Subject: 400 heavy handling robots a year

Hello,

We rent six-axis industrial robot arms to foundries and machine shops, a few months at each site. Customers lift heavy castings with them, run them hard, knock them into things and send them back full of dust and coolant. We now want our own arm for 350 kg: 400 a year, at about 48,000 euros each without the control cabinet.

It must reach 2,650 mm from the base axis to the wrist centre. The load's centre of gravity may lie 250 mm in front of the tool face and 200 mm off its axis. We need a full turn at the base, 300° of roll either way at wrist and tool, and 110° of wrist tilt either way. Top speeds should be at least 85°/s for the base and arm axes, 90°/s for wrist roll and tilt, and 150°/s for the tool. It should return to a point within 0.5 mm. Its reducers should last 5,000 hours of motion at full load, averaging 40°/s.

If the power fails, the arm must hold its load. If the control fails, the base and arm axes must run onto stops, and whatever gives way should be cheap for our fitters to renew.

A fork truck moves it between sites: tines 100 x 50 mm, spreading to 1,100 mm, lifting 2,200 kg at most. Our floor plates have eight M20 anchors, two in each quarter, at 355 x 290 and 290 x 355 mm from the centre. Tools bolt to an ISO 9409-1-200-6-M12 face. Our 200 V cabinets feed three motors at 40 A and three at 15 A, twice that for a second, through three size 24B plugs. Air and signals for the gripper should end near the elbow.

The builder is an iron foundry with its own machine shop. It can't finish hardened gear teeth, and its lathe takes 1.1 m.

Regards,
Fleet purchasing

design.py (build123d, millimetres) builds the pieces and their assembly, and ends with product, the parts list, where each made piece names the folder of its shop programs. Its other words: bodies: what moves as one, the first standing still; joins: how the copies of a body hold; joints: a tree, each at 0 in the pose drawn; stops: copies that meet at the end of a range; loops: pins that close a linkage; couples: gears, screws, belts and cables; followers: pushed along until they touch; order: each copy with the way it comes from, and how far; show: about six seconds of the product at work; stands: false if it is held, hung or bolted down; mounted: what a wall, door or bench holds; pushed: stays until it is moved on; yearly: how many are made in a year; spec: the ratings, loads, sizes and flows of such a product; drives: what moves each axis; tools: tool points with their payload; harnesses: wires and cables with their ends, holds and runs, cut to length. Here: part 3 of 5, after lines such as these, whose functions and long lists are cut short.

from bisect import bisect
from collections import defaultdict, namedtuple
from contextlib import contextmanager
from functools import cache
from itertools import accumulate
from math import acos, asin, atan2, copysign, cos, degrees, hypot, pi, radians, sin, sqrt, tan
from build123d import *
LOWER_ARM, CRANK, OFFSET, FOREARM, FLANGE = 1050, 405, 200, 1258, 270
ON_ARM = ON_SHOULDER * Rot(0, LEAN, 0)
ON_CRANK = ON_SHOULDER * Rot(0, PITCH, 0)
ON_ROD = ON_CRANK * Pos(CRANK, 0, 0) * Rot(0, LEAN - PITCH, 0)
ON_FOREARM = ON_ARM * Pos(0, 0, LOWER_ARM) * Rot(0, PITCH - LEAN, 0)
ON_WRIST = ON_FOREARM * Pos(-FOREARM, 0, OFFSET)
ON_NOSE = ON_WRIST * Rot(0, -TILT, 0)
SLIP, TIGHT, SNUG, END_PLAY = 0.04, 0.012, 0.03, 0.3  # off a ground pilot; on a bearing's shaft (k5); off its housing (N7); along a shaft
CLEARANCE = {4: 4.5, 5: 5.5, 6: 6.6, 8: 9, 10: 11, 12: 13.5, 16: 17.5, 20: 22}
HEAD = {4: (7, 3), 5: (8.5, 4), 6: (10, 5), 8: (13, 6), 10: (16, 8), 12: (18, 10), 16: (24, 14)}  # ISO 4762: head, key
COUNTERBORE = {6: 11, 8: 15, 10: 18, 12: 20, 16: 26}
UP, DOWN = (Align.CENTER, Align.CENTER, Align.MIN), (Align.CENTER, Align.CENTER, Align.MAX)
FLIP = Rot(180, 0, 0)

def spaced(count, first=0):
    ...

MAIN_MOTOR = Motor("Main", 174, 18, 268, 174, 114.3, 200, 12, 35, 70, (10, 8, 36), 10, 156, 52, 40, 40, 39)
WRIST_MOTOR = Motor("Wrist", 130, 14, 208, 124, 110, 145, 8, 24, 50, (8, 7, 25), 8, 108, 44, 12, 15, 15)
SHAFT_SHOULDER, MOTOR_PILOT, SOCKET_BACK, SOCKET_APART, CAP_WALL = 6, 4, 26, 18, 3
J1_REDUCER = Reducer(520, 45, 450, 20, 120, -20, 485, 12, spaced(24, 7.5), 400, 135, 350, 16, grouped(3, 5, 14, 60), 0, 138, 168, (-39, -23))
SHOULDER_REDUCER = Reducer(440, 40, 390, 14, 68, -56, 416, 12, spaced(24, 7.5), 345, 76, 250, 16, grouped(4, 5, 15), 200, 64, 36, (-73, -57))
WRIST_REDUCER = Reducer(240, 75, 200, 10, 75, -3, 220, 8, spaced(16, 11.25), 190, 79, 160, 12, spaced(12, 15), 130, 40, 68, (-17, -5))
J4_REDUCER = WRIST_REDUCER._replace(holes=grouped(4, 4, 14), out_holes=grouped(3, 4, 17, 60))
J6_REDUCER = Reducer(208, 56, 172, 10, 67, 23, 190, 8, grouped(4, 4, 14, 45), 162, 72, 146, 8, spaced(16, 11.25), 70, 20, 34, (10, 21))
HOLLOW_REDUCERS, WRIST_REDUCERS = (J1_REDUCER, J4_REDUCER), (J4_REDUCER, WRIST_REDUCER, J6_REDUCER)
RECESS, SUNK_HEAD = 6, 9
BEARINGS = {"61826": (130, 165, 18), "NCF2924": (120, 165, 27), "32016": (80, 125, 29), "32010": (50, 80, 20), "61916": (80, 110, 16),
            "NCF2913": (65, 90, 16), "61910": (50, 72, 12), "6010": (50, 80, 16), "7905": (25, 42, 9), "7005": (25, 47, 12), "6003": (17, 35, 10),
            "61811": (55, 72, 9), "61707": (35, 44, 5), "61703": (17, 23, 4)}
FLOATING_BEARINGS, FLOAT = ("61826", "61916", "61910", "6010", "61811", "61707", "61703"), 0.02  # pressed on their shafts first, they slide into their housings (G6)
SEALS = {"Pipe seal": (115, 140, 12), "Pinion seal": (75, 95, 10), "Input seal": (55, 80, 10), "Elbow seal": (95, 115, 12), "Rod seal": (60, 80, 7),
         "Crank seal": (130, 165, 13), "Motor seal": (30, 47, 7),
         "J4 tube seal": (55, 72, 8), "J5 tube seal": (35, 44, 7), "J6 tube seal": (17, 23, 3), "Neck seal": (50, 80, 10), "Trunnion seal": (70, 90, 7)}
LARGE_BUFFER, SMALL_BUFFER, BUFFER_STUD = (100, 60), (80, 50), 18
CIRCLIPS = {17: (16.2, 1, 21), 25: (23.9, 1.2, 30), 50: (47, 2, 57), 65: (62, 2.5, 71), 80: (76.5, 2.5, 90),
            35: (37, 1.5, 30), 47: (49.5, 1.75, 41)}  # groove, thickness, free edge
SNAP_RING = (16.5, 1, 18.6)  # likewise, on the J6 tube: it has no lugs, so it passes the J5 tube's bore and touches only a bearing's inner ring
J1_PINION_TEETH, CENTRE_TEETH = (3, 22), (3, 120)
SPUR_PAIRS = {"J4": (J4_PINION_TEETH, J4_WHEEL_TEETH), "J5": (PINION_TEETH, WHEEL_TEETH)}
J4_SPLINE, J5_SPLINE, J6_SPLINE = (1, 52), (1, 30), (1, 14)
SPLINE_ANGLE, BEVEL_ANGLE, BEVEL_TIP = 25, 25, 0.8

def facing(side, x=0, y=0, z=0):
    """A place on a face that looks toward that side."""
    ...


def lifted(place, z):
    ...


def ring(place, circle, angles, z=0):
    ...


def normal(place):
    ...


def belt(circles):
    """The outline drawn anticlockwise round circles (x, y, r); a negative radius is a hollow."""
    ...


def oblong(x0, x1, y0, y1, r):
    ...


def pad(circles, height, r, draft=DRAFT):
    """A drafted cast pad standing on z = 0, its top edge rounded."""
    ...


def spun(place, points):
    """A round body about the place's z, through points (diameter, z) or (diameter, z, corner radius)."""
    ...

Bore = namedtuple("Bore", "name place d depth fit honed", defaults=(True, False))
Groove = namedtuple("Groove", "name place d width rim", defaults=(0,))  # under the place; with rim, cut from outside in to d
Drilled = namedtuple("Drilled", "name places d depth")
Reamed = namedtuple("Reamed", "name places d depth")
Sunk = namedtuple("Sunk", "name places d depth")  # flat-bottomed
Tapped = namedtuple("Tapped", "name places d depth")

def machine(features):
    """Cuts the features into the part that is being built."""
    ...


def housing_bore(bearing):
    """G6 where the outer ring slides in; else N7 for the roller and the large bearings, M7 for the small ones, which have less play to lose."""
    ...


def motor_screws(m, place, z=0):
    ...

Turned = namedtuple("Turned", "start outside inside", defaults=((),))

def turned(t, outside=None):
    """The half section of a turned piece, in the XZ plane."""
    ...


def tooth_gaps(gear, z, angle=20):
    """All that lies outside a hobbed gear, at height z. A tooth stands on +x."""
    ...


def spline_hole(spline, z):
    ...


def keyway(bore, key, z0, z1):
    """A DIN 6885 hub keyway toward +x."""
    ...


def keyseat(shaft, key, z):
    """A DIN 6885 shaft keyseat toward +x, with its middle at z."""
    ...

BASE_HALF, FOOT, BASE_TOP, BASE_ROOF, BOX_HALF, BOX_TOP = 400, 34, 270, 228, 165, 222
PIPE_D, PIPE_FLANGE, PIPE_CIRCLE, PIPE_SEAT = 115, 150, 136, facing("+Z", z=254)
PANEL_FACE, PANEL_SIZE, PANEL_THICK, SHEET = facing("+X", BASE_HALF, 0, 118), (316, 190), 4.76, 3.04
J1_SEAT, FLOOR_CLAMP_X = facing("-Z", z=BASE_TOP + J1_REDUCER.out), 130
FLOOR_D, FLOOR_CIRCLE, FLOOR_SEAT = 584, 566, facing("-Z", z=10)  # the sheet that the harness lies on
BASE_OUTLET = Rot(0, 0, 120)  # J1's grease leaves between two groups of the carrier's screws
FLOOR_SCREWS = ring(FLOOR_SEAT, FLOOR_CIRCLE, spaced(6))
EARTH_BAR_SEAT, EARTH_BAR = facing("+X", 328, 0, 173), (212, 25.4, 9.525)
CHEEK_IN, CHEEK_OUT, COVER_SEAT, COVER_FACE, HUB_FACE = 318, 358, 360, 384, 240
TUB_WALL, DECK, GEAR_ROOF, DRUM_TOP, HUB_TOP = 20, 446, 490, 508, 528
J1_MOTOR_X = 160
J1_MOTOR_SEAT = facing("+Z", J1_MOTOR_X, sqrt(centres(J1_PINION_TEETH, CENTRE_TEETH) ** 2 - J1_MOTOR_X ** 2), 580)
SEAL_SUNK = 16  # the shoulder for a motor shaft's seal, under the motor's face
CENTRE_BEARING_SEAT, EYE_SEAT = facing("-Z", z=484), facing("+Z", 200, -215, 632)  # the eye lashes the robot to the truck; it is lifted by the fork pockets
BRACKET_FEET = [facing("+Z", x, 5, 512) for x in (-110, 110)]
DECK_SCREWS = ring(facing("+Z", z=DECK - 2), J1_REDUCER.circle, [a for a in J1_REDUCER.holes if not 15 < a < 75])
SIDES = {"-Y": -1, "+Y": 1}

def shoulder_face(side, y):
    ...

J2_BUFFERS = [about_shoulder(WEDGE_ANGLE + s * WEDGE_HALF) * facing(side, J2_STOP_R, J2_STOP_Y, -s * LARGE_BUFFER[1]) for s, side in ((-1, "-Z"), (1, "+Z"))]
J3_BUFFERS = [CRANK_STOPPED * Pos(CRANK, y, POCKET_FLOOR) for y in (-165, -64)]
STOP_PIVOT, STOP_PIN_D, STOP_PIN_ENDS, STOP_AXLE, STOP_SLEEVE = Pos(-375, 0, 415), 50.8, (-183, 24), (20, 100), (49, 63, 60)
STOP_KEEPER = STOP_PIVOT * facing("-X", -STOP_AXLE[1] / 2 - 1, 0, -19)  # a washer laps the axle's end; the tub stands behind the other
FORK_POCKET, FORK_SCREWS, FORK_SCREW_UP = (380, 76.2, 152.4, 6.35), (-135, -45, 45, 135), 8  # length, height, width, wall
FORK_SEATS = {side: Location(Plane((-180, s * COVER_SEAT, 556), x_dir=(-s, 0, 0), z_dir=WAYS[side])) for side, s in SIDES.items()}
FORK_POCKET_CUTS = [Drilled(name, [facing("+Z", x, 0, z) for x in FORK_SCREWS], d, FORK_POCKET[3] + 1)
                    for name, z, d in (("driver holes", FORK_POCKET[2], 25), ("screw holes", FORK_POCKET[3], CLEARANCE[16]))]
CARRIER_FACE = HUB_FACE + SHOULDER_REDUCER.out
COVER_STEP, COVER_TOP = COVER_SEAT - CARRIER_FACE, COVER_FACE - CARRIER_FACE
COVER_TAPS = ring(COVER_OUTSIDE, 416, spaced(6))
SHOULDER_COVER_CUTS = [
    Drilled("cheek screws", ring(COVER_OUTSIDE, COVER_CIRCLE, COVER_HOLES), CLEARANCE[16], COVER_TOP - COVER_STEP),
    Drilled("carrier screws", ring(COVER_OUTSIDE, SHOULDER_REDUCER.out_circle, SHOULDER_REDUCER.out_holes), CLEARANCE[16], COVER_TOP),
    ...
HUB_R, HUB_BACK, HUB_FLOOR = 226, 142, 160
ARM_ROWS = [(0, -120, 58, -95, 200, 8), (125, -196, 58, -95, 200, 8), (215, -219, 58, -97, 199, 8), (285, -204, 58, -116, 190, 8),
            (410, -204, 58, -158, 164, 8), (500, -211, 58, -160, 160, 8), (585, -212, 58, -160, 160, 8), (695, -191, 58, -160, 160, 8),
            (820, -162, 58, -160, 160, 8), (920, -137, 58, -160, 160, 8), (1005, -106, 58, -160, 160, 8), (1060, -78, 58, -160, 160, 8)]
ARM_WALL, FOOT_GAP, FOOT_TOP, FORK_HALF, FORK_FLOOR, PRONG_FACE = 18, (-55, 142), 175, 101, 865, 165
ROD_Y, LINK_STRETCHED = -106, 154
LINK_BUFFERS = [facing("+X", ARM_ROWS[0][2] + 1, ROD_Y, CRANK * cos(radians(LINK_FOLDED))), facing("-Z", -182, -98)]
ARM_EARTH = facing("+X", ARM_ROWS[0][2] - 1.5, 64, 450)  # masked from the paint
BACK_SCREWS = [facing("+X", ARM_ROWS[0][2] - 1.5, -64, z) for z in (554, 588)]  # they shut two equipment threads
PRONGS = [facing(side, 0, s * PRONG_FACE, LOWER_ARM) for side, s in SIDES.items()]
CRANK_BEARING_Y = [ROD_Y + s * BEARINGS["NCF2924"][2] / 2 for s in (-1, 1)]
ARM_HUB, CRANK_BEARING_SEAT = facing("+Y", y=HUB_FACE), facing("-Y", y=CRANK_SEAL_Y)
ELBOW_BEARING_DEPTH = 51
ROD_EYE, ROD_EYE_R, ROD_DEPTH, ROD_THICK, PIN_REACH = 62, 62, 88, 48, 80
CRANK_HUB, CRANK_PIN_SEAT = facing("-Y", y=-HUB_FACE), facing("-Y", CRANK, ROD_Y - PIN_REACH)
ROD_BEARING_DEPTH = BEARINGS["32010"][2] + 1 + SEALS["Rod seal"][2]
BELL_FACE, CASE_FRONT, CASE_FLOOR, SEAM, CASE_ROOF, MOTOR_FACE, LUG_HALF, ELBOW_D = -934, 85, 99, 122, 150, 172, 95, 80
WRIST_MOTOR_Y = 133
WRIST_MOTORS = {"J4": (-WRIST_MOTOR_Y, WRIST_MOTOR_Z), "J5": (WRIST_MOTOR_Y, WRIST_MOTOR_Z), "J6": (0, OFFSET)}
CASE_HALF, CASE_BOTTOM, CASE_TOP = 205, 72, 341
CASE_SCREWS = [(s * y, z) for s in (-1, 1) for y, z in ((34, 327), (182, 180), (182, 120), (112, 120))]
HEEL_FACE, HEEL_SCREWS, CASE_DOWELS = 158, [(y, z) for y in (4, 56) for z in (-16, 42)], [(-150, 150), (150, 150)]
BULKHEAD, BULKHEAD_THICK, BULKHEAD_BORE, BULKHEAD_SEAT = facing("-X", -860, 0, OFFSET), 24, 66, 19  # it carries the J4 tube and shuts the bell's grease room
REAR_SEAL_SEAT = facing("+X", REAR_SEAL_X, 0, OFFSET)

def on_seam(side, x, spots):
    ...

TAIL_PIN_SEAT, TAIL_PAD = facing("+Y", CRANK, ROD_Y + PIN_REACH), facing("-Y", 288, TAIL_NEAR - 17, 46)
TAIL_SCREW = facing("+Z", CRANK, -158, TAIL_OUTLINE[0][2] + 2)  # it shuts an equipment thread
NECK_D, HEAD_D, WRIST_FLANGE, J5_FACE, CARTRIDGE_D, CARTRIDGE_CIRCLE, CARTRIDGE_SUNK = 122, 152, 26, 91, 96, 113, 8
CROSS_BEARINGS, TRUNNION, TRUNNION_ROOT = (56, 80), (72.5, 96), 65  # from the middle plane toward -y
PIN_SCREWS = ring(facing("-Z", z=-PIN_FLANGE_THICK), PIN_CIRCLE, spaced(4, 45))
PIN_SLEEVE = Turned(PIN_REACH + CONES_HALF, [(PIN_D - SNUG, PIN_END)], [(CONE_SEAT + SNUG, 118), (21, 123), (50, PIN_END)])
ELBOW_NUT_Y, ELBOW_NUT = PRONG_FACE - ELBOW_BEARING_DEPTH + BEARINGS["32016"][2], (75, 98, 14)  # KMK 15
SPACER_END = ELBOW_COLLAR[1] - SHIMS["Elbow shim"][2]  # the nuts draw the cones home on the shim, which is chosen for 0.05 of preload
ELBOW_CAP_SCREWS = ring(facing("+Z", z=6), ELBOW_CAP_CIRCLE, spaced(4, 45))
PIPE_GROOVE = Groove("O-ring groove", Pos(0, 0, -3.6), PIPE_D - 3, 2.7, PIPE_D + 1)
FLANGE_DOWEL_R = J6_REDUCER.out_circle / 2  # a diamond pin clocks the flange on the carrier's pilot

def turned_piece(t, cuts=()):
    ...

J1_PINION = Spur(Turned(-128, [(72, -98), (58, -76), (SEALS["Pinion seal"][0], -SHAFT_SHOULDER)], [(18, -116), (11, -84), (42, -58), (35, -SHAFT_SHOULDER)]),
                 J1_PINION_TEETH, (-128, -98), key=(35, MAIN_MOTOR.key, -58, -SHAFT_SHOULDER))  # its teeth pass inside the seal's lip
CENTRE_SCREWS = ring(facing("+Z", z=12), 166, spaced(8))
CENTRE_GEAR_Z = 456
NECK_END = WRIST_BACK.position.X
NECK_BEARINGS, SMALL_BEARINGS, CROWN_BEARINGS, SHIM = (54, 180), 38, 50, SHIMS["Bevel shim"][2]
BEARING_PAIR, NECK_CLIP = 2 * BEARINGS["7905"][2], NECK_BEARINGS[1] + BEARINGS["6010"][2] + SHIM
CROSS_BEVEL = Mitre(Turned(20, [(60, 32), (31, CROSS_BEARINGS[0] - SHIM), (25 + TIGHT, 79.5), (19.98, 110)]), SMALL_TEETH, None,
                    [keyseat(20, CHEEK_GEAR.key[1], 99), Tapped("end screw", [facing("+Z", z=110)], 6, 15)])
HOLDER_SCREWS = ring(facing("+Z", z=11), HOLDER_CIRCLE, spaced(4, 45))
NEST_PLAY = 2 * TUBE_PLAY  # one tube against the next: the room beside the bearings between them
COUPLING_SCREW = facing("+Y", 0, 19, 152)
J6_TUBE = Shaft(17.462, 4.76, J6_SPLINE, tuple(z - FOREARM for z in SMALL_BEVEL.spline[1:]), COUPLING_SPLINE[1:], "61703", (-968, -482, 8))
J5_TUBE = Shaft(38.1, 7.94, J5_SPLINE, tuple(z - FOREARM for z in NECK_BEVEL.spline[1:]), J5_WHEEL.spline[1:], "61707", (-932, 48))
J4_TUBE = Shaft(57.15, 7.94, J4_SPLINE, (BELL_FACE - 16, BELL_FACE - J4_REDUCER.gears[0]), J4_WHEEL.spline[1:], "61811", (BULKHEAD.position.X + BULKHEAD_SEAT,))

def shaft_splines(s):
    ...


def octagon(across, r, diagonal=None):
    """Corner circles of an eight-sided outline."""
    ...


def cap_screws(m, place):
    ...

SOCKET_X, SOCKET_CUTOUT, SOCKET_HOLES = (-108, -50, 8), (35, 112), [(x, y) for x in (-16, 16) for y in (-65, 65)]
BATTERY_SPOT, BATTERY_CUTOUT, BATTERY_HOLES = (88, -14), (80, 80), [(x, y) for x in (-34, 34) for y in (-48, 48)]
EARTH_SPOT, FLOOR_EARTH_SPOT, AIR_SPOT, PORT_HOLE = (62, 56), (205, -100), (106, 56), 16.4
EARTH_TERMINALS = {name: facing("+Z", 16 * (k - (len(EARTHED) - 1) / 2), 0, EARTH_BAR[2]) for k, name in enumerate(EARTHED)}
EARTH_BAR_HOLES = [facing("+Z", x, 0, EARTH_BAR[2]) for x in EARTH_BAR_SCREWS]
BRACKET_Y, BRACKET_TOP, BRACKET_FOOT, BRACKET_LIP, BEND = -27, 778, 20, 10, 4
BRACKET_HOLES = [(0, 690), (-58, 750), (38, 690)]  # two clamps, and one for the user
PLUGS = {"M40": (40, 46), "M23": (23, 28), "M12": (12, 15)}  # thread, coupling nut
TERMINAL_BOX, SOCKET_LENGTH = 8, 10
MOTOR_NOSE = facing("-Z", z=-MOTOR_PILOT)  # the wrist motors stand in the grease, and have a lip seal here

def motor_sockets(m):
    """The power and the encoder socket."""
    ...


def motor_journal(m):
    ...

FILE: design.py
def motor_inside(m):
    """Bearings, stator, rotor, brake and encoder"""
    bore, journal, gap = m.diagonal - 20, motor_journal(m), round(0.55 * m.diagonal)
    front, rear, brake = m.flange + 10, m.length - 16, m.length - 56

    def hoop(d, hole, z0, z1):
        return Turned(z0, [(d, z1)], [(hole, z1)])

    return {"front bearing": hoop(2 * journal, journal + 0.05, front - 18, front), "rear bearing": hoop(2 * journal, journal + 0.05, rear, m.length),
            "stator": Turned(front + 3, [(bore - 10, front + 20), (bore, brake - 20), (bore - 10, brake - 3)], [(gap + 8, front + 20), (gap + 1, brake - 20), (gap + 8, brake - 3)]),
            "rotor": Turned(-m.reach, [(m.shaft - 0.02, -SHAFT_SHOULDER), (journal, front + 20), (gap - 1, brake - 20), (journal, m.length - 1), (10, m.length + 16)]),
            "brake": hoop(bore - 14, journal + 1, brake, rear),
            "encoder": Turned(m.length, [(0.7 * m.cap, m.length + m.cap_height - 12)], [(11, m.length + 18), (0, m.length + m.cap_height - 12)])}


def motor_keyseat(m):
    return keyseat(m.shaft, m.key, -SHAFT_SHOULDER - 3 - m.key[2] / 2)


def shaft_thread(m):
    return Tapped("end screw", [facing("-Z", z=-m.reach)], m.end_tap, 27)


def cap_threads(m):
    return Tapped("cap screws", cap_screws(m, Pos(0, 0, m.length - CAP_WALL)), 4, 9)


def make_motor_housing(m):
    inside = motor_inside(m)
    (seat, front), rear = inside["front bearing"].outside[0], inside["rear bearing"].start
    box = PLUGS[motor_sockets(m)[0][0]][1] / 2 + 1
    with BuildPart() as p:
        extrude(belt(octagon(m.square, 4, m.circle + 2.6 * m.screw)), m.flange, dir=(0, 0, 1))
        seams = (m.flange, front + 18, inside["brake"].start, m.length + 1.5)
        extrude(belt(octagon(m.square - 3, 4, m.diagonal - 3)), m.length, dir=(0, 0, 1))
        for z0, z1 in zip(seams, seams[1:]):
            extrude(Pos(0, 0, z0) * belt(octagon(m.square, 5, m.diagonal)), z1 - z0 - 1.5, dir=(0, 0, 1))
        Cylinder((m.pilot - SLIP) / 2, MOTOR_PILOT, align=DOWN)
        add(facing("-Y", 0, 16 - m.square / 2, m.length - SOCKET_BACK) * pad(oblong(-SOCKET_APART - box, SOCKET_APART + box, -box, box, 5), TERMINAL_BOX + 16, 2, 0))
        for kind, place in motor_sockets(m):
            with Locations(place):
                Cylinder(PLUGS[kind][0] / 2, SOCKET_LENGTH, align=UP)
        add(spun(Pos(), [(motor_journal(m) + 1, -MOTOR_PILOT), (motor_journal(m) + 1, front - 18), (seat, front - 18), (seat, front), (m.diagonal - 20, front),
                         (m.diagonal - 20, rear), (seat, rear), (seat, m.length)]), mode=Mode.SUBTRACT)
        machine([Drilled("screw holes", motor_screws(m, Pos(), m.flange), CLEARANCE[m.screw], m.flange), cap_threads(m)])
        if m is WRIST_MOTOR:
            machine([Bore("seal seat", MOTOR_NOSE, *SEALS["Motor seal"][1:])])
    return p.part


def make_motor_part(m, part):
    return turned_piece(motor_inside(m)[part], [motor_keyseat(m), shaft_thread(m)] if part == "rotor" else [])


# ================================================================ Bought parts: reducers
CORD, CORD_GROOVE, INPUT_COLLAR, STEM_NECK = 2, 1.5, 24, 1
CARRIER_SCREWS = {16: (160, 19), 12: (80, 20)}  # of the hollow reducers: length, depth of the counterbore
J1_INPUT = Turned(407, [(130 + TIGHT, 425), (140, 427), (J1_REDUCER.input, 446), (190, CENTRE_GEAR_Z), (140 - SLIP, 484), (130 + TIGHT, 502)], [(PIPE_D + 4, 502)])
J1_INPUT_THREADS = Tapped("gear screws", [lifted(p, CENTRE_GEAR_Z - 12) for p in CENTRE_SCREWS], 8, 10)
SHOULDER_INPUT = Turned(SHOULDER_REDUCER.gears[0] + HUB_FACE - COVER_FACE, [(SHOULDER_REDUCER.input, -90), (SEALS["Input seal"][0], -SHAFT_SHOULDER)],
                        [(18, -200), (11, -MAIN_MOTOR.reach - 2), (MAIN_MOTOR.shaft, -SHAFT_SHOULDER)])

def o_ring_bores(r):
    """The O-rings in the faces of the case and of the carrier. A hollow carrier's screws come from the grease room, and have a ring on each side."""
    return [r.pilot + 3, r.out_circle - 2 * r.out_screw] + [r.out_circle + 2 * r.out_screw - 6] * (r in HOLLOW_REDUCERS)


def o_ring_groove(bore, place):
    return Groove("O-ring groove", place, bore - 0.7, CORD_GROOVE, bore + 2 * CORD + 0.7)


def case_holes(r):
    """J1's case is tapped; the others are drilled, and sunk where the output runs close over them."""
    if r is J1_REDUCER:
        return [Tapped("turret screws", ring(FLIP, r.circle, r.holes), r.screw, r.flange)]
    places = ring(Pos(), r.circle, r.holes, r.flange)
    return [Drilled("screw holes", places, CLEARANCE[r.screw], r.flange), *([Sunk("counterbores", places, 14, SUNK_HEAD)] if r in WRIST_REDUCERS else [])]


def carrier_holes(r):
    top, face = facing("-Z", z=r.back), Pos(0, 0, r.out)
    if r in HOLLOW_REDUCERS:
        places = ring(top, r.out_circle, r.out_holes)
        holes = [Drilled("screw holes", places, CLEARANCE[r.out_screw], r.out - r.back), Sunk("counterbores", places, COUNTERBORE[r.out_screw], CARRIER_SCREWS[r.out_screw][1])]
    else:
        holes = [Tapped("output screws", ring(face, r.out_circle, r.out_holes), r.out_screw, 2 * r.out_screw)]
    if r in (WRIST_REDUCER, J6_REDUCER):
        holes.append(Drilled("grease ways", ring(face, 0.8 * r.recess, spaced(3, 60)), r.out_screw - 2, r.out - r.back))
    if r is J6_REDUCER:
        holes.append(Reamed("flange dowel", [face * Pos(FLANGE_DOWEL_R, 0)], 8, 10))
    if r is J1_REDUCER:
        return holes + [Bore("bearing seat", top, housing_bore("61826"), BEARINGS["61826"][2]), Bore("relief", top, 152, 20, False)]
    return holes + [Bore("pilot", face, r.recess, RECESS)]


def make_reducer_case(r):
    steps = [(r.pilot - 18, -r.pilot_length)] * (r.back < -r.pilot_length) + [(r.pilot - SLIP, 0), (r.d, r.flange)] + [(r.pilot - 1, r.nose)] * (r.nose > r.flange)
    return turned_piece(Turned(min(r.back, -r.pilot_length), steps, [(r.carrier + 0.06, r.nose)]), [*case_holes(r), o_ring_groove(o_ring_bores(r)[0], FLIP)])


def crankshafts(r):
    """Where the three crankshafts stand, and the diameter of their spur gears, whose teeth are left plain"""
    inner, outer = r.input / 2 + 0.3, r.carrier / 2 + (2 if r is SHOULDER_REDUCER else -0.03 * r.carrier)
    return ring(Pos(), inner + outer, spaced(3), r.gears[0]), outer - inner


def crankshaft(r, play=0):
    d = crankshafts(r)[1]
    return Turned(0, [(d, r.gears[1] - r.gears[0]), (round(d / 3) + play, 0.7 * (r.out - r.gears[0]))])


def make_shoulder_crankshaft():
    return turned_piece(crankshaft(SHOULDER_REDUCER))


def make_reducer_carrier(r):
    with BuildPart() as p:
        collar = [(r.input + 6.06, r.back + INPUT_COLLAR + 0.05)] * (r.bore < r.input and r is not J1_REDUCER)
        revolve(turned(Turned(r.back, [(r.carrier - SLIP, r.out)], [*collar, (r.bore, r.out)])), Axis.Z)
        apart = r is SHOULDER_REDUCER
        shaft = turned_piece(crankshaft(r, 0.06 * apart))
        add([place * shaft for place in crankshafts(r)[0]], mode=Mode.SUBTRACT if apart else Mode.ADD)
        machine([*carrier_holes(r), *(o_ring_groove(bore, Pos(0, 0, r.out)) for bore in o_ring_bores(r)[1:])])
    return p.part


def input_head(r):
    """A wrist input gear's teeth, and the collar that runs in the carrier, shut in by the spur gears."""
    return [(r.input, r.gears[1] + 0.05), (r.input + 6, r.back + INPUT_COLLAR)]


def make_j1_input_gear():
    return turned_piece(J1_INPUT, [J1_INPUT_THREADS])


def make_shoulder_input_gear():
    with BuildPart() as p:
        revolve(turned(SHOULDER_INPUT), Axis.Z)
        add(keyway(*J1_PINION.key), mode=Mode.SUBTRACT)
    return p.part


def make_j4_input_gear():
    z0, z1 = (BELL_FACE - x for x in J4_TUBE.front[::-1])
    with BuildPart() as p:
        revolve(turned(Turned(z0, input_head(J4_REDUCER), [(37, J4_REDUCER.back + INPUT_COLLAR)])), Axis.Z)
        extrude(spline_hole(J4_SPLINE, z0), z1 - z0 + 1, dir=(0, 0, 1), mode=Mode.SUBTRACT, clean=False)
    return p.part


def make_stem_input_gear(r, mitre):
    """An input gear whose splined stem stands in a mitre gear."""
    neck, stem = r.gears[0] - STEM_NECK, mitre.spline[2] - mitre.spline[1]
    with BuildPart() as p:
        revolve(turned(Turned(neck - stem, [(J6_TUBE.d, neck), (22, r.gears[0]), *input_head(r)])), Axis.Z)
        extrude(tooth_gaps(J6_SPLINE, neck - stem, SPLINE_ANGLE), stem, dir=(0, 0, 1), mode=Mode.SUBTRACT, clean=False)
    return p.part


# ================================================================ Bought parts: standard parts
NUTS = {"ISO4032 M6": (6, 10, 5.2), "ISO4035 M8": (8, 13, 4), "ISO4035 M16x1.5": (16, 24, 8), "ISO7040 M20": (20, 30, 18)}  # thread, across flats, height
CLAMP_STUD, CLAMP_FOOT, NIPPLE_THREAD, EYEBOLT_THREAD, PORT_THREAD = 8, 10, 7, 36, 16
TOOTHED_WASHER, RING_LUG = (6.4, 11, 0.7), 1  # pressed flat; the tongue of an earth wire's lug
SEALING_WASHER = (10.7, 16, 1.5)  # under the draw screws of the main motors, whose heads stand in the grease
PANEL_FLANGE, SOCKET_DEPTH, BATTERY_DEPTH, BATTERY_RIM, CELL_D, CELL_LENGTH, CELL_PITCH = 5, 18, 52, 14, 34, 61.5, 37  # D cells to IEC 60086
PANEL_SOCKETS = {  # the insert as ordered, amps a contact, its rows (contacts, diameter)
    "Main power socket": ("five modules of 2 x 70 A for 6 to 16 mm2, one of 6 x 16 A for 0.5 to 4 mm2", 70, [(2, 7)] * 5 + [(6, 3.4)]),
    "Wrist power socket": ("24 x 16 A for 0.5 to 4 mm2", 16, [(2, 3.4)] * 12),
    "Signal socket": ("64 x 10 A for 0.14 to 2.5 mm2", 10, [(4, 2.4)] * 16),
}


def make_cap_screw(d, length):
    """ISO 4762"""
    head, key = HEAD[d]
    with BuildPart() as p:
        add(spun(Pos(), [(d - 1, -length), (d, 0.5 - length), (d, 0), (head, 0), (head, 0.9 * d), (0.88 * head, d)]))
        with BuildSketch(Plane.XY.offset(d)):
            RegularPolygon(key / 2, 6, major_radius=False)
        extrude(amount=-0.55 * d, mode=Mode.SUBTRACT)
    return p.part


def socketed(points, key, depth):
    with BuildPart() as p:
        add(spun(Pos(), points))
        with BuildSketch():
            RegularPolygon(key / 2, 6, major_radius=False)
        extrude(amount=-depth, mode=Mode.SUBTRACT)
    return p.part


def make_countersunk_screw():
    """ISO 10642 M8 x 20"""
    return socketed([(6.4, -20), (8, -19.2), (8, -4.96), (17.9, 0)], 5, 3.5)


def make_set_screw(d):
    """ISO 4026, as long as it is thick"""
    return socketed([(0.8 * d, -d), (d, -0.9 * d), (d, 0)], d / 2, 0.39 * d)


def make_grease_plug():
    return socketed([(8.5, -NIPPLE_THREAD), (10, 1 - NIPPLE_THREAD), (10, 0)], 5, 4)


def make_nut(name):
    d, flats, height = NUTS[name]
    with BuildPart() as p:
        with BuildSketch():
            RegularPolygon(flats / 2, 6, major_radius=False)
            Circle(d / 2, mode=Mode.SUBTRACT)
        extrude(amount=height)
        add(spun(Pos(), [(0.98 * flats, 0), (1.18 * flats, flats / 13), (1.18 * flats, height - flats / 13), (0.98 * flats, height)]), mode=Mode.INTERSECT)
    return p.part


def make_pin_nut():
    """ISO 7040, with a nylon insert"""
    d, _, height = NUTS["ISO7040 M20"]
    with BuildPart() as p:
        add(make_nut("ISO7040 M20"))
        add(revolved([(d, height), (28.2, height), (24, height + 6), (d, height + 6)]))
    return p.part


def make_locknut():
    d, outside, thick = ELBOW_NUT
    with BuildPart() as p:
        revolve(turned(Turned(0, [(outside - 8, 2), (outside, thick)], [(d, thick)])), Axis.Z)
        with PolarLocations(outside / 2, 4):
            Box(7, 8, thick, align=UP, mode=Mode.SUBTRACT)
    return p.part


def make_dowel(d, length):
    """ISO 2338"""
    with BuildPart() as p:
        Cylinder(d / 2, length, align=UP)
        chamfer(p.edges().filter_by(GeomType.CIRCLE), d / 10)
    return p.part


def make_diamond_pin(d, length):
    """The second locator of a pair. Its lower half is pressed in; the upper is relieved along x, toward the first locator, and bears on two lands."""
    with BuildPart() as p:
        add(make_dowel(d + d / 300, length))  # u6: tight in any H7 hole
        with BuildSketch(Plane.XY.offset(length / 2)):
            Circle(d)
            with BuildSketch(mode=Mode.SUBTRACT):
                Circle((d - SNUG) / 2)  # f7: on lands d / 7 wide it gives 0.1 either way along x
                Polygon((0.4 * d, 0), (0, 0.6 * d), (-0.4 * d, 0), (0, -0.6 * d), align=None, mode=Mode.INTERSECT)
        extrude(amount=length / 2, mode=Mode.SUBTRACT)
    return p.part


def make_washer(hole, d, thick):
    with BuildPart() as p:
        Cylinder(d / 2, thick, align=UP)
        Hole(hole / 2)
    return p.part


def make_toothed_washer():
    """DIN 6798 A"""
    with BuildPart() as p:
        add(make_washer(*TOOTHED_WASHER))
        with PolarLocations(TOOTHED_WASHER[1] / 2, 12):
            Box(2.6, 0.5, TOOTHED_WASHER[2], align=UP, mode=Mode.SUBTRACT)
    return p.part


def make_key(width, height, length):
    """DIN 6885 A"""
    with BuildPart() as p:
        with BuildSketch():
            SlotOverall(length - 0.02, width - 0.02)
        extrude(amount=height)
    return p.part


def make_bearing_ring(size, inner):
    """The inner ring carries the row of balls or rollers; in the sealed 6003 they are hidden."""
    bore, d, width = BEARINGS[size]
    low, high, gap = bore + 0.32 * (d - bore), d - 0.32 * (d - bore), 0 if inner else 0.1
    crown = 0.15 if size.startswith("N") else 0.4
    track = [(low, 0), (low, 0.15 * width), (high, crown * width), (high, (1 - crown) * width), (low, 0.85 * width), (low, width)]
    if size.startswith("32") or size == "6003":
        track = [(low, 0), (low if size == "6003" else high, width)]
    seat = bore if inner else d
    return revolved([(seat, 0), *((across + gap, z) for across, z in track), (seat, width)][::1 if inner else -1])


def revolved(points):
    with BuildPart() as p:
        with BuildSketch(Plane.XZ):
            Polygon(*((d / 2, z) for d, z in points), align=None)
        revolve(axis=Axis.Z)
    return p.part


def make_seal(name):
    """A lip seal as it sits on its shaft, its open side toward z = 0."""
    shaft, bore, width = SEALS[name]
    d, wall = bore + SNUG, min(2, (bore - shaft) / 8)
    return revolved([(d - 2 * wall, 0), (d, 0), (d, width), (shaft + wall, width), (shaft, width / 2), (shaft, width / 4), (shaft + 2.5 * wall, width / 4),
                     (shaft + 3 * wall, width - wall), (d - 2 * wall, width - wall)])


def make_o_ring(bore):
    with BuildPart() as p:
        Torus((bore + CORD) / 2, CORD / 2)
    return p.part


def make_circlip(size, sizes=None):
    groove, thick, free = sizes or CIRCLIPS[size]
    with BuildPart() as p:
        add(make_washer(*sorted((groove, free)), thick))
        Box(size, size / 8, thick, align=(Align.MIN, Align.CENTER, Align.MIN), mode=Mode.SUBTRACT)
    return p.part


def make_buffer(d, length):
    with BuildPart() as p:
        add(spun(Pos(), [(12, -BUFFER_STUD), (12, 0), (d, 0), (d, 4), (d - 2, 4), (d - 2, length, 6)]))
    return p.part


def make_bulkhead_port(nose, inside):
    """It stands on an M16 x 1.5 thread through a plate."""
    with BuildPart() as p:
        revolve(turned(Turned(-PORT_THREAD, [(16, 5), (nose, PORT_THREAD)], inside)), Axis.Z)
        with BuildSketch():
            RegularPolygon(10, 6, major_radius=False)
            Circle(7, mode=Mode.SUBTRACT)
        extrude(amount=5)
    return p.part


def make_air_union():
    """Push-in at both ends, for 8 mm hose to ISO 14743; the harness's hose stands in the rear one"""
    return make_bulkhead_port(14, [(5, 2), (8, PORT_THREAD)])


def make_tool_socket():
    """M12, A-coded, to IEC 61076-2-101"""
    return make_bulkhead_port(15, [(0, 7), (12, PORT_THREAD)])


def make_eyebolt():
    """DIN 580 M24"""
    with BuildPart() as p:
        add(spun(Pos(), [(24, -EYEBOLT_THREAD), (24, 0), (50, 0), (50, 8), (30, 20)]))
        with Locations(facing("+Y", z=47)):
            Torus(35, 10)
    return p.part


def make_grease_nipple():
    """DIN 71412 A, M10 taper thread"""
    with BuildPart() as p:
        add(spun(Pos(), [(10, -NIPPLE_THREAD), (10, 1), (7, 5), (4.5, 8), (6.5, 10), (4, 13)]))
        with BuildSketch():
            RegularPolygon(5.5, 6, major_radius=False)
        extrude(amount=5)
    return p.part


def make_cable_clamp(bore):
    """A rubber-lined clamp on an M8 stud; the bundle runs along x."""
    with BuildPart() as p:
        add(spun(Pos(), [(8, -CLAMP_STUD), (8, 0), (14, 0), (14, CLAMP_FOOT + 2)]))
        with Locations(facing("+X", z=CLAMP_FOOT + bore / 2)):
            Cylinder(bore / 2 + 3, 20)
            Box(bore + 18, 5, 16)
            Cylinder(bore / 2, 20, mode=Mode.SUBTRACT)
    return p.part


def plug_exit(kind):
    return facing("+X", 1.6 * PLUGS[kind][1], 0, SOCKET_LENGTH + 18)


def make_angled_plug(kind):
    (thread, d), (length, _, height) = PLUGS[kind], plug_exit(kind).position
    with BuildPart() as p:
        add(spun(Pos(), [(d, 2), (d, 14), (d - 2, 14), (d - 2, height + d / 2, d / 4)]))
        add(spun(plug_exit(kind), [(d - 4, -length), (d - 4, -12), (d - 1, -12), (d - 1, -4), (d - 5, 0)]))
        Cylinder(thread / 2, SOCKET_LENGTH, align=UP, mode=Mode.SUBTRACT)
    return p.part


def make_panel_socket(name):
    """A size 24B heavy-duty bulkhead housing with its insert."""
    (w, h), rows = SOCKET_CUTOUT, PANEL_SOCKETS[name][2]
    with BuildPart() as p:
        for size, z0, z1 in (((w + 8, h + 28), 0, PANEL_FLANGE), ((w + 8, h + 8), 0, 28), ((w - 1, h - 1), -SOCKET_DEPTH, 34)):
            with BuildSketch(Plane.XY.offset(z0)):
                RectangleRounded(*size, 4)
            extrude(amount=z1 - z0)
        with Locations(*SOCKET_HOLES):
            Hole(CLEARANCE[4] / 2)
        for k, (count, d) in enumerate(rows):
            with Locations((0, (h - 24) * ((k + 0.5) / len(rows) - 0.5), 34)), GridLocations((w - 6) / count, 0, count, 1):
                Hole(d / 2, 12)
        with Locations(*(facing("+X", 0, y, 18) for y in (-36, 36))):
            Cylinder(3.5, w + 20)
    return p.part


def make_battery_box():
    w, h = BATTERY_CUTOUT
    with BuildPart() as p:
        for size, z0, z1 in (((w + 6, h + 28), 0, PANEL_FLANGE), ((w - 1, h - 1), -BATTERY_DEPTH, BATTERY_RIM)):
            with BuildSketch(Plane.XY.offset(z0)):
                RectangleRounded(*size, 4)
            extrude(amount=z1 - z0)
        with Locations(*BATTERY_HOLES):
            Hole(CLEARANCE[4] / 2)
        with Locations((0, 0, BATTERY_RIM)):
            Hole(2, 12)
            with GridLocations(CELL_PITCH, CELL_PITCH, 2, 2):
                Hole(CELL_D / 2 + 0.2, CELL_LENGTH)
    return p.part


def make_battery_lid():
    with BuildPart() as p:
        with BuildSketch():
            RectangleRounded(*BATTERY_CUTOUT, 4)
            Circle(CLEARANCE[4] / 2, mode=Mode.SUBTRACT)
        extrude(amount=CAP_WALL)
    return p.part


def make_cell():
    return turned_piece(Turned(0, [(CELL_D, CELL_LENGTH - 1.5), (9, CELL_LENGTH)]))


# ================================================================ Seats of the cable clamps and grease nipples
FRAMES = {"base": Pos(), "turret": Pos(), "lower arm": ON_ARM, "crank": ON_CRANK, "rod": ON_ROD, "forearm": ON_FOREARM, "wrist body": ON_WRIST, "tilting housing": ON_NOSE}
Clamp = namedtuple("Clamp", "body on place bore")
CLAMPS = {
    "base": Clamp("base", "floor", facing("+Z", FLOOR_CLAMP_X, 0, FLOOR_SEAT.position.Z), 36),
    **{name: Clamp("turret", "bracket", facing("+Y", x, BRACKET_Y + SHEET, z) * Rot(0, 0, turn), bore)
       for name, (x, z), turn, bore in zip(("pipe", "fork"), BRACKET_HOLES, (-90, 180), (36, 32))},
    **{f"deck {side}": Clamp("turret", "turret", facing("+Z", -60, s * 135, DRUM_TOP) * Rot(0, 0, s * 90), 16) for side, s in SIDES.items()},
    **{f"cover {side}": Clamp("turret", "cover", shoulder_face(side, CARRIER_FACE) * COVER_TAPS[s] * Rot(0, 0, 180 + s * 45), 16) for side, s in SIDES.items()},
    "arm": Clamp("lower arm", "lower arm", facing("+X", ARM_ROWS[0][2] + 1, 0, 380) * Rot(0, 0, 90), 23),
    "heel": Clamp("forearm", "elbow housing", facing("-Z", 140, 0, -50), 23),
    "tail": Clamp("forearm", "elbow housing", facing("+Y", 235, ROD_Y + PIN_REACH - 2, 22) * Rot(0, 0, -55), 23),
}
# Each nipple's seat, and how deep its grease way is drilled. At the parallelogram's four corners the grease enters behind or between
# the bearings, passes their rollers, and leaves under the seals' lips, which face outward.
NIPPLES = {
    "turret": [(facing("+Z", -150, 0, DRUM_TOP + 1), 20)],
    "lower arm": [(Rot(0, -50, 0) * facing("+X", HUB_R, 178), 42), (facing("-Z", 0, CRANK_BEARING_Y[1] + 9, -102), 30),
                  *((facing("+Z", 0, s * (ELBOW_NUT_Y + 9), LOWER_ARM + 89.5), 30) for s in SIDES.values())],  # J2's reducer, the crank's bearing, the elbow's two
    "rod": [(facing("+X", ROD_EYE_R, ROD_Y, z), 28) for z in (0, LOWER_ARM)],
    "crank": [(facing("-Z", 0, -178, -HUB_R), 42)],
    "forearm": [(facing("+Z", BELL_FACE + 19, 0, 333), 40), (facing("-Z", -862, 0, 47), 70)],
    "elbow housing": [(facing("+Z", 137, -WRIST_MOTOR_Y, CASE_TOP), 16)],
    "wrist body": [(facing("+Y", 170, NECK_D / 2 + 1), 0)],
    "tilting housing": [(facing("-Z", -110, -106, -61), 18), (Pos(-166, 0, -1 - J6_REDUCER.d / 2) * Rot(0, 190, 0), 58)],  # the cheek gears; the front mitres and J6's reducer
}
# Each grease room's outlet, shut by a flush plug that is taken out for greasing. J5's reducer is fed through the side plate and
# drains through the wrist body
OUTLETS = {
    "base": (BASE_OUTLET * facing("+X", 232, 0, BASE_TOP - 8), 88),
    "lower arm": (facing("-Z", 0, 178, 1 - HUB_R), 42),
    "crank": (facing("-X", 0.5 - HUB_R, -178), 42),
    "forearm": (facing("+Y", BELL_FACE + 19, 132.5, OFFSET), 40),
    "elbow housing": (facing("+Z", 137, WRIST_MOTOR_Y, CASE_TOP), 16),
    "wrist body": (facing("-Z", z=-HEAD_D / 2), 26),
    "tilting housing": (facing("+Z", -110, -106, 61), 18),
}


def clamp_holes(casting):
    return [Tapped("clamp studs", [c.place for c in CLAMPS.values() if c.on == casting], 8, CLAMP_STUD + 2)]


def grease_holes(casting):
    ports = NIPPLES.get(casting, []) + [port for on, port in OUTLETS.items() if on == casting]
    ways = [Drilled("grease way", [place], 5 if casting == "rod" else 8, depth) for place, depth in ports if depth]
    return [Tapped("grease port", [place], 10, NIPPLE_THREAD + 3) for place, _ in ports] + ways


# ================================================================ Fitting: where each copy stands, what it moves with, and its turn in the order
# Cap screws are of class 12.9 and set to torque; all screws and the thin nuts get thread locker.
# The motors, the elbow housing, the elbow caps and the gear cover seat on a film of flange sealant, which is not drawn
LOCATORS = ("Dowel 12x30", "Diamond pin 12x30")  # one locates and the other only clocks, so the distance between their holes may scatter
PLACES, BODIES, JOINS, BENCHES = defaultdict(list), defaultdict(list), [], [[]]


def xyz(v):
    return [round(c, 5) + 0.0 for c in v]


def copy_of(piece, body, place):
    PLACES[piece].append(place)
    BODIES[body].append(f"{piece}-{len(PLACES[piece])}")
    return BODIES[body][-1]


def step(copies, place, travel):
    """They come along the place's z, from that far; or by several moves in the place's own frame."""
    if isinstance(travel, list):
        way = {"path": [xyz((place * Pos(move)).position - place.position) for move in travel]}
    else:
        way = {"from": xyz(normal(place) * copysign(1, travel)), "travel": abs(travel)} if travel else {}
    BENCHES[-1].append({"put": copies, **way})


def put(piece, body, place, travel=0, pressed=None):
    name = copy_of(piece, body, place)
    step([name], place, travel)
    if pressed:
        JOINS.append([name, pressed, "press"])
    return name


def put_all(piece, body, places, travel):
    step([copy_of(piece, body, place) for place in places], places[0], travel)


def screw(d, length, body, frame, seats, sunk=0, clear=2):
    put_all(f"Screw M{d}x{length}", body, [frame * lifted(seat, -sunk) for seat in seats], length + abs(sunk) + clear)


@contextmanager
def bench(name, place, travel):
    """What is put together aside, and then comes as one."""
    BENCHES.append([])
    yield
    steps = BENCHES.pop()
    BENCHES[-1].append({"group": name, "steps": steps})
    step(["@" + name], place, travel)


def bearing(size, place, travel, inner, outer):
    """inner, outer: each ring's body, and the copy that it is pressed onto or into, unless it slides."""
    rings = [copy_of(f"Bearing {size} {side} ring", body, place) for side, (body, _) in (("inner", inner), ("outer", outer))]
    step(rings, place, travel)
    JOINS.extend([name, seat, "press"] for name, seat in zip(rings, (inner[1], None if size in FLOATING_BEARINGS else outer[1])) if seat)


def bearing_pair(size, frame, z, travel, inner, outer):
    for k in (0, 1) if travel > 0 else (1, 0):
        bearing(size, lifted(frame, z + k * BEARINGS[size][2]), travel, inner, outer)


def meshing(gear, mate, bearing_angle, mate_turn=0):
    """The turn that puts a spur gear in mesh with its mate, from which it lies at that angle."""
    return bearing_angle + 180 + (180 + (bearing_angle - mate_turn) * mate[1]) / gear[1]


def case_screws(r):
    return ring(Pos(), r.circle, r.holes, r.flange - SUNK_HEAD * (r in WRIST_REDUCERS))


def fit_reducer(name, r, case, carrier, travel, gear=None):
    """case, carrier, gear: the body and place of each. The O-rings are stuck in their grooves with grease."""
    case_ring, *carrier_rings = o_ring_bores(r)
    with bench(f"{case[0]} reducer", case[1], travel):
        parts = [("reducer case", case), ("reducer carrier", carrier)] + [("input gear", gear)] * bool(gear)
        if r is SHOULDER_REDUCER:
            parts += [("crankshaft", (f"{case[0]} crankshaft {k}", carrier[1] * place)) for k, place in enumerate(crankshafts(r)[0], 1)]
        step([copy_of(f"{name} {part}", *at) for part, at in parts], case[1], 0)
        put(f"O-ring {case_ring}", case[0], lifted(case[1], CORD_GROOVE - CORD / 2), -90)
        for bore in carrier_rings:
            put(f"O-ring {bore}", carrier[0], lifted(carrier[1], r.out - CORD_GROOVE + CORD / 2), 20)
    if r in HOLLOW_REDUCERS:
        length, sunk = CARRIER_SCREWS[r.out_screw]
        screw(r.out_screw, length, *carrier, carrier_holes(r)[0].places, sunk, r.back + r.pilot_length + 2)
    else:
        screw(r.screw, 80 if r is WRIST_REDUCER else 60, *case, case_screws(r))


GEAR_AXIS = ON_FOREARM * facing("+X", 0, 0, OFFSET)
Mount = namedtuple("Mount", "motor body place turn plug_turn", defaults=(0, -90))
MOTORS = {
    "J1": Mount(MAIN_MOTOR, "turret", J1_MOTOR_SEAT * Rot(0, 0, -90),
                90 + meshing(J1_PINION_TEETH, CENTRE_TEETH, degrees(atan2(J1_MOTOR_SEAT.position.Y, J1_MOTOR_X))), -60),
    "J2": Mount(MAIN_MOTOR, "turret", shoulder_face("+Y", COVER_FACE) * Rot(0, 0, 180)),
    "J3": Mount(MAIN_MOTOR, "turret", shoulder_face("-Y", COVER_FACE)),
    **{axis: Mount(WRIST_MOTOR, "forearm", ON_FOREARM * facing("+X", MOTOR_FACE, y, z), meshing(*SPUR_PAIRS[axis], degrees(atan2(z - OFFSET, y))) if y else 0)
       for axis, (y, z) in WRIST_MOTORS.items()},
}
PASSES = {"J5": ["J4"], "J6": ["J4", "J5"]}  # the axes that a drive passes on its way, and with which its motor turns too
MOTOR_COPIES, MOTOR_PLUGS, CLAMP_COPIES, EARTH_STUDS = {}, {}, {}, {}


@contextmanager
def motor_bench(axis, travel):
    """A motor gets its cap and key, then whatever sits on its shaft, and is screwed on."""
    m, body, place, turn, _ = MOTORS[axis]
    rotor, seat = (f"{axis} rotor", place * Rot(0, 0, turn)), motor_keyseat(m)
    with bench(f"{axis} motor", place, travel):
        turning = {"rotor": rotor, **{part: (f"{axis} rotor with {other}", place) for part, other in zip(("front bearing", "rear bearing"), PASSES.get(axis, ()))}}
        parts = MOTOR_COPIES[axis] = {part: copy_of(f"{m.name} motor {part}", *turning.get(part, (body, place))) for part in ("housing", *motor_inside(m))}
        step(list(parts.values()), place, 0)
        put(f"{m.name} encoder cap", body, lifted(place, m.length), m.cap_height)
        screw(4, 10, body, place, cap_screws(m, Pos(0, 0, m.length)))
        if m is WRIST_MOTOR:
            put("Motor seal", body, place * MOTOR_NOSE * FLIP, -60, parts["housing"])
        put(f"{m.name} motor key", rotor[0], rotor[1] * lifted(seat.place, -seat.depth), 100, parts["rotor"])
        yield rotor
    screw(m.screw, 35 if m is MAIN_MOTOR else 25, body, place, motor_screws(m, Pos(), m.flange))


def fit_draw_screw(length, body, place, gear):
    """It holds a gear on a main motor's shaft. Its washer keeps the grease from the keyway, which leads past the lip seal to the motor."""
    seat = place * facing("-Z", z=gear.inside[0][1])
    put("Sealing washer", body, seat, 30)
    screw(MAIN_MOTOR.end_tap, length, body, seat, [Pos(0, 0, SEALING_WASHER[2])])


def fit_fittings(on, travel=60):
    """The grease nipples, outlet plug and cable clamps of one piece."""
    body = on if on in FRAMES else "forearm"
    for place, _ in NIPPLES.get(on, ()):
        put("Grease nipple", body, FRAMES[body] * place, travel)
    if on in OUTLETS:
        put("Grease plug", body, FRAMES[body] * OUTLETS[on][0], 20)
    for name, c in CLAMPS.items():
        if c.on == on:
            CLAMP_COPIES[name] = put(f"Cable clamp {c.bore}", c.body, FRAMES[c.body] * c.place, travel)
            if on in ("bracket", "floor"):
                put("Clamp nut", c.body, lifted(c.place, -SHEET) * FLIP, travel)


def fit_earth_screws(body, frame, seats, length=10, lug=RING_LUG):
    """Each bears through a toothed washer on one ring lug."""
    put_all("Toothed washer", body, [frame * lifted(seat, lug) for seat in seats], 20)
    screw(6, length, body, frame, seats, -lug - TOOTHED_WASHER[2])


def fit_earth_stud(name, place, sheet):
    """A screw through a masked spot of a sheet, whose inside is at the place. One nut locks it on a toothed washer, and another holds the lug."""
    washer, nut = TOOTHED_WASHER[2], NUTS["ISO4032 M6"][2]
    screw(6, 25, "base", place, [facing("-Z", z=-sheet)])
    EARTH_STUDS[name] = (f"Earth nut-{len(PLACES['Earth nut']) + 1}", lifted(place, washer + nut))
    for z in (0, washer + nut + RING_LUG):
        put("Toothed washer", "base", lifted(place, z), 25)
        put("Earth nut", "base", lifted(place, z + washer), 25)

def fit_base_and_turret():
    put("Base", "base", Pos())
    fit_fittings("base")
    put("Earth bar", "base", EARTH_BAR_SEAT, 90)
    fit_earth_screws("base", EARTH_BAR_SEAT, EARTH_BAR_HOLES, 20, 0)
    fit_earth_screws("base", EARTH_BAR_SEAT, EARTH_TERMINALS.values())
    with bench("base floor", FLOOR_SEAT, 60):
        put("Base floor", "base", FLOOR_SEAT)
        fit_fittings("floor")
        fit_earth_stud("floor", FLOOR_SEAT * Pos(*FLOOR_EARTH_SPOT) * FLIP, SHEET)
    screw(6, 12, "base", Pos(), FLOOR_SCREWS, -SHEET)
    with bench("cable pipe", PIPE_SEAT, 60):
        put("Cable pipe", "base", PIPE_SEAT)
        put(f"O-ring {PIPE_GROOVE.d}", "base", PIPE_SEAT * lifted(PIPE_GROOVE.place, -PIPE_GROOVE.width / 2), -20)
    screw(6, 16, "base", PIPE_SEAT, ring(Pos(), PIPE_CIRCLE, spaced(4, 45), 8))
    fit_reducer("J1", J1_REDUCER, ("turret", J1_SEAT), ("base", J1_SEAT), -300)
    with bench("centre gear", Pos(), 150):
        shaft = ("centre gear", put("J1 input gear", "centre gear", Pos()))
        put("Centre gear", "centre gear", Pos(0, 0, CENTRE_GEAR_Z), 60)
        screw(8, 20, "centre gear", Pos(0, 0, CENTRE_GEAR_Z), CENTRE_SCREWS)
        bearing("61826", Pos(0, 0, J1_INPUT.start), -30, shaft, ("base", "J1 reducer carrier-1"))
        bearing("61826", Pos(CENTRE_BEARING_SEAT.position), 30, shaft, ("turret", "Turret-1"))
    turret = put("Turret", "turret", Pos(), 200)
    screw(12, 70, "turret", Pos(), DECK_SCREWS)
    put("Pipe seal", "turret", Pos(0, 0, HUB_TOP - SEALS["Pipe seal"][2]), 40, turret)
    put("Pinion seal", "turret", lifted(J1_MOTOR_SEAT, -SEAL_SUNK), 40, turret)
    with motor_bench("J1", 200) as rotor:
        put("J1 pinion", *rotor, -80)
        fit_draw_screw(70, *rotor, J1_PINION.blank)
    put("Eyebolt", "turret", EYE_SEAT, 50)
    with bench("cable bracket", Pos(), 300):
        put("Cable bracket", "turret", Pos())
        fit_fittings("bracket")
    screw(8, 12, "turret", Pos(0, 0, SHEET), BRACKET_FEET)
    fit_fittings("turret", 300)
    for name, seats in (("Large buffer", J2_BUFFERS), ("Small buffer", J3_BUFFERS)):
        for seat in seats:
            put(name, "turret", seat, BUFFER_STUD + 2)
    pin = put("Stop pin", "stop pin", STOP_PIVOT, -110)
    put("Stop axle", "turret", STOP_PIVOT * facing("+X", -STOP_AXLE[1] / 2 - 1), -110, turret)
    put("Keeper washer", "turret", STOP_KEEPER, 20)
    screw(8, 12, "turret", STOP_KEEPER, [Pos(0, 0, 3)])
    put("Stop sleeve", "stop pin", lifted(STOP_PIVOT, STOP_PIN_ENDS[0]), -90, pin)
    for seat in FORK_SEATS.values():
        put("Fork pocket", "turret", seat, 40)
        screw(16, 30, "turret", seat, FORK_POCKET_CUTS[1].places, clear=FORK_POCKET[2])


def fit_shoulder():
    with bench("arm and crank", ON_ARM, 600):
        put("Lower arm", "lower arm", ON_ARM)
        for seat in LINK_BUFFERS:
            put("Small buffer", "lower arm", ON_ARM * seat, BUFFER_STUD + 2)
        screw(8, 12, "lower arm", ON_ARM, BACK_SCREWS)
        fit_earth_screws("lower arm", ON_ARM, [ARM_EARTH])
        bearing("NCF2924", ON_ARM * facing("-Y", y=CRANK_BEARING_Y[1]), 80, ("crank", None), ("lower arm", "Lower arm-1"))
        put("Crank seal", "lower arm", ON_ARM * CRANK_BEARING_SEAT * FLIP, -40, "Lower arm-1")
        put("Crank", "crank", ON_CRANK, [(0, -100, 0)])
        fit_fittings("lower arm")
        fit_fittings("crank")
        for side, case in (("+Y", ("lower arm", ON_ARM * ARM_HUB)), ("-Y", ("crank", ON_CRANK * CRANK_HUB))):
            fit_reducer("Shoulder", SHOULDER_REDUCER, case, ("turret", shoulder_face(side, HUB_FACE)), 100)
    for axis, side in (("J2", "+Y"), ("J3", "-Y")):
        place = shoulder_face(side, CARRIER_FACE)
        cover = put("Shoulder cover", "turret", place, 70)
        for length, holes in zip((45, 90), SHOULDER_COVER_CUTS):
            screw(16, length, "turret", place, holes.places)
        put("Input seal", "turret", lifted(place, COVER_TOP - SEAL_SUNK), 40, cover)
        with motor_bench(axis, 250) as rotor:
            put("Shoulder input gear", *rotor, -80)
            fit_draw_screw(150, *rotor, SHOULDER_INPUT)


def fit_tube(axis, body, travel):
    """Gives the body and copy of each of the shaft's lengths, from the front."""
    if axis == "J4":
        return [(body, put("J4 tube", body, GEAR_AXIS, travel))]
    with bench(f"{axis} weldment", GEAR_AXIS, travel):
        tube, end = put(f"{axis} tube", body, GEAR_AXIS), put(f"{axis} tube end", body, GEAR_AXIS, -20)
    JOINS.append([end, tube, "weld"])
    return [(body, end), (body, tube)]


def fit_drive_shafts():
    """The three are nested on the bench and slide into their splines from the front. The wrist shuts them in; each motor comes off by itself."""
    (front, _), (_, rear) = shaft_splines(J6_TUBE)
    with bench("drive shafts", GEAR_AXIS, BELL_FACE - rear - 5):
        inner = fit_tube("J6", "J6 rotor", 0)
        put("Tube plug", "J6 rotor", lifted(GEAR_AXIS, front + 1), -25, inner[0][1])  # it shuts the bore against the wrist's grease
        for s, seal, axis in ((J6_TUBE, "J6 tube seal", "J5"), (J5_TUBE, "J5 tube seal", "J4")):
            body, (first, *middle, last), width = f"{axis} shaft", s.shoulders, BEARINGS[s.bearing][2]
            bearing(s.bearing, lifted(GEAR_AXIS, first - width), front - first, inner[0], (body, None))
            for z in middle:
                bearing(s.bearing, lifted(GEAR_AXIS, z), rear - z, inner[-1], (body, None))
                put("Snap ring 17", inner[-1][0], lifted(GEAR_AXIS, last - SNAP_RING[1]), rear - last + SNAP_RING[1])
            outer, beyond = fit_tube(axis, body, rear - front), width + NEST_PLAY + 1 + SEALS[seal][2]
            bearing(s.bearing, lifted(GEAR_AXIS, last), rear - last, inner[-1], (body, None))
            put(seal, body, lifted(GEAR_AXIS, first - beyond), front - first, outer[0][1])
            put(seal, body, lifted(GEAR_AXIS, last + beyond) * FLIP, last - rear, outer[-1][1])
            inner = outer
        first, = J4_TUBE.shoulders
        bearing(J4_TUBE.bearing, lifted(GEAR_AXIS, first - BEARINGS[J4_TUBE.bearing][2]), front - first, inner[0], ("forearm", None))
    put("J4 tube seal", "forearm", ON_FOREARM * BULKHEAD * FLIP, front - first, "Forearm-1")


def fit_forearm():
    with bench("forearm", ON_ARM, 300):
        seat = ("forearm", put("Forearm", "forearm", ON_FOREARM))
        put("J4 tube seal", "forearm", ON_FOREARM * REAR_SEAL_SEAT * FLIP, -110, seat[1])
        for axis, size, z in (("J4", "61916", 68), ("J5", "61910", 97)):
            body, bore = f"{axis} shaft", BEARINGS[size][0]
            with bench(body, GEAR_AXIS, 120):
                shaft = (body, put(f"{axis} wheel", body, GEAR_AXIS))
                bearing_pair(size, GEAR_AXIS, z, -80, shaft, seat)
                put(f"Circlip {bore}", body, lifted(GEAR_AXIS, z - CIRCLIPS[bore][1]), -50)
            seat = shaft
        bearing("61910", lifted(GEAR_AXIS, CASE_ROOF), 30, shaft, ("forearm", "Elbow housing-1"))
        for pin, place in zip(LOCATORS, on_seam("+X", SEAM - 15, CASE_DOWELS)):
            put(pin, "forearm", ON_FOREARM * place, 50, "Forearm-1")
        put("Elbow housing", "forearm", ON_FOREARM, [(60, 0, 0)])
        screw(12, 70, "forearm", ON_FOREARM, on_seam("+X", MOTOR_FACE, CASE_SCREWS))
        screw(16, 60, "forearm", ON_FOREARM, on_seam("+X", HEEL_FACE, HEEL_SCREWS))
        screw(8, 12, "forearm", ON_FOREARM, [TAIL_SCREW])
        for axis in ("J4", "J5"):
            with motor_bench(axis, 100) as (body, place):
                end = place * facing("-Z", z=-WRIST_MOTOR.reach - 1)
                put(f"{axis} pinion", body, place, -60)
                put("Pinion washer", body, end, 30)
                screw(8, 20, body, end, [Pos(0, 0, 3)])
        with motor_bench("J6", 100) as (body, _):
            put("J6 coupling", body, GEAR_AXIS, -60)
            put("Set screw", body, GEAR_AXIS * lifted(COUPLING_SCREW, -1.01), 70)
        fit_drive_shafts()
    shaft = put("Elbow shaft", "forearm", ON_FOREARM * facing("+Y"), 340, "Forearm-1")
    put("Elbow spacer", "forearm", ON_FOREARM * facing("-Y"), 90)
    put("Elbow shim", "forearm", ON_FOREARM * facing("-Y", y=-SPACER_END), 70)
    for side, prong in zip(SIDES, PRONGS):
        frame = ON_FOREARM * facing(side)
        put("Elbow seal", "lower arm", lifted(frame, FORK_HALF), 90, "Lower arm-1")
        bearing("32016", lifted(frame, PRONG_FACE - ELBOW_BEARING_DEPTH), 70, ("forearm", shaft), ("lower arm", "Lower arm-1"))
        put("Elbow locknut", "forearm", lifted(frame, ELBOW_NUT_Y), 40)
        put("Elbow cap", "lower arm", ON_ARM * prong, 20)
        screw(6, 16, "lower arm", ON_ARM * prong, ELBOW_CAP_SCREWS)


def fit_rod():
    pins = {"crank": ON_CRANK * CRANK_PIN_SEAT * FLIP, "forearm": ON_FOREARM * TAIL_PIN_SEAT * FLIP}
    with bench("rod", ON_ROD, [(250, 0, 0)]):
        rod = put("Rod", "rod", ON_ROD)
        for body, pin in pins.items():
            for middle in (lifted(pin, PIN_REACH), lifted(pin, PIN_REACH) * FLIP):
                bearing("32010", lifted(middle, ROD_EYE / 2 - ROD_BEARING_DEPTH), 40, (body, None), ("rod", rod))
                put("Rod seal", "rod", lifted(middle, ROD_EYE / 2) * FLIP, -20, rod)
        fit_fittings("rod")
    for (body, pin), fork in zip(pins.items(), ("Crank-1", "Elbow housing-1")):
        put("Rod pin", body, pin, -160, fork)
        put_all("Pin screw", body, [pin * seat for seat in PIN_SCREWS], 30)
        put("Pin sleeve", body, pin, 50)
        put("Pin nut", body, lifted(pin, PIN_SLEEVE.inside[1][1]), 30)


def shimmed(gear, body, frame, z, travel=0, shim="Bevel shim"):
    """A mitre gear and the shim between its back and the bearing that stands at z."""
    name = put(gear, body, frame, travel)
    put(shim, body, lifted(frame, z - SHIM), NECK_END - z)
    return body, name


def clipped(bore, body, frame, z, travel, shim="Bevel shim"):
    """A mitre gear's circlip at z, and the shim that takes up the end play under it."""
    put(shim, body, lifted(frame, z - SHIM), travel)
    put(f"Circlip {bore}", body, lifted(frame, z), travel)


def fit_cross_bevel(body, frame, housing, travel):
    shaft, seat = shimmed("Cross bevel", body, frame, CROSS_BEARINGS[0], travel), CROSS_BEVEL.cuts[0]
    bearing_pair("7005", frame, CROSS_BEARINGS[0], 70, shaft, housing)
    put("Circlip 47", housing[0], lifted(frame, CROSS_BEARINGS[1]), 50)
    put("Cheek gear key", body, frame * lifted(seat.place, -seat.depth), [(0, 0, 5), (45, 0, 0)], shaft[1])


def fit_bevel_holder(gear, body, frame, z, housing, place):
    """A mitre gear on two bearings in its holder, which is screwed in under a reducer."""
    with bench(f"{body} holder", place, 100):
        holder = put("Bevel holder", housing, place)
        shaft = (body, f"{gear}-{len(PLACES[gear]) + 1}")
        bearing_pair("7905", frame, z, -30, shaft, (housing, holder))
        with bench(f"{body} gear", frame, -40):
            shimmed(gear, body, frame, z)
        clipped(25, body, frame, z + BEARING_PAIR + SHIM, 20)
    screw(6, 16, housing, place, HOLDER_SCREWS)
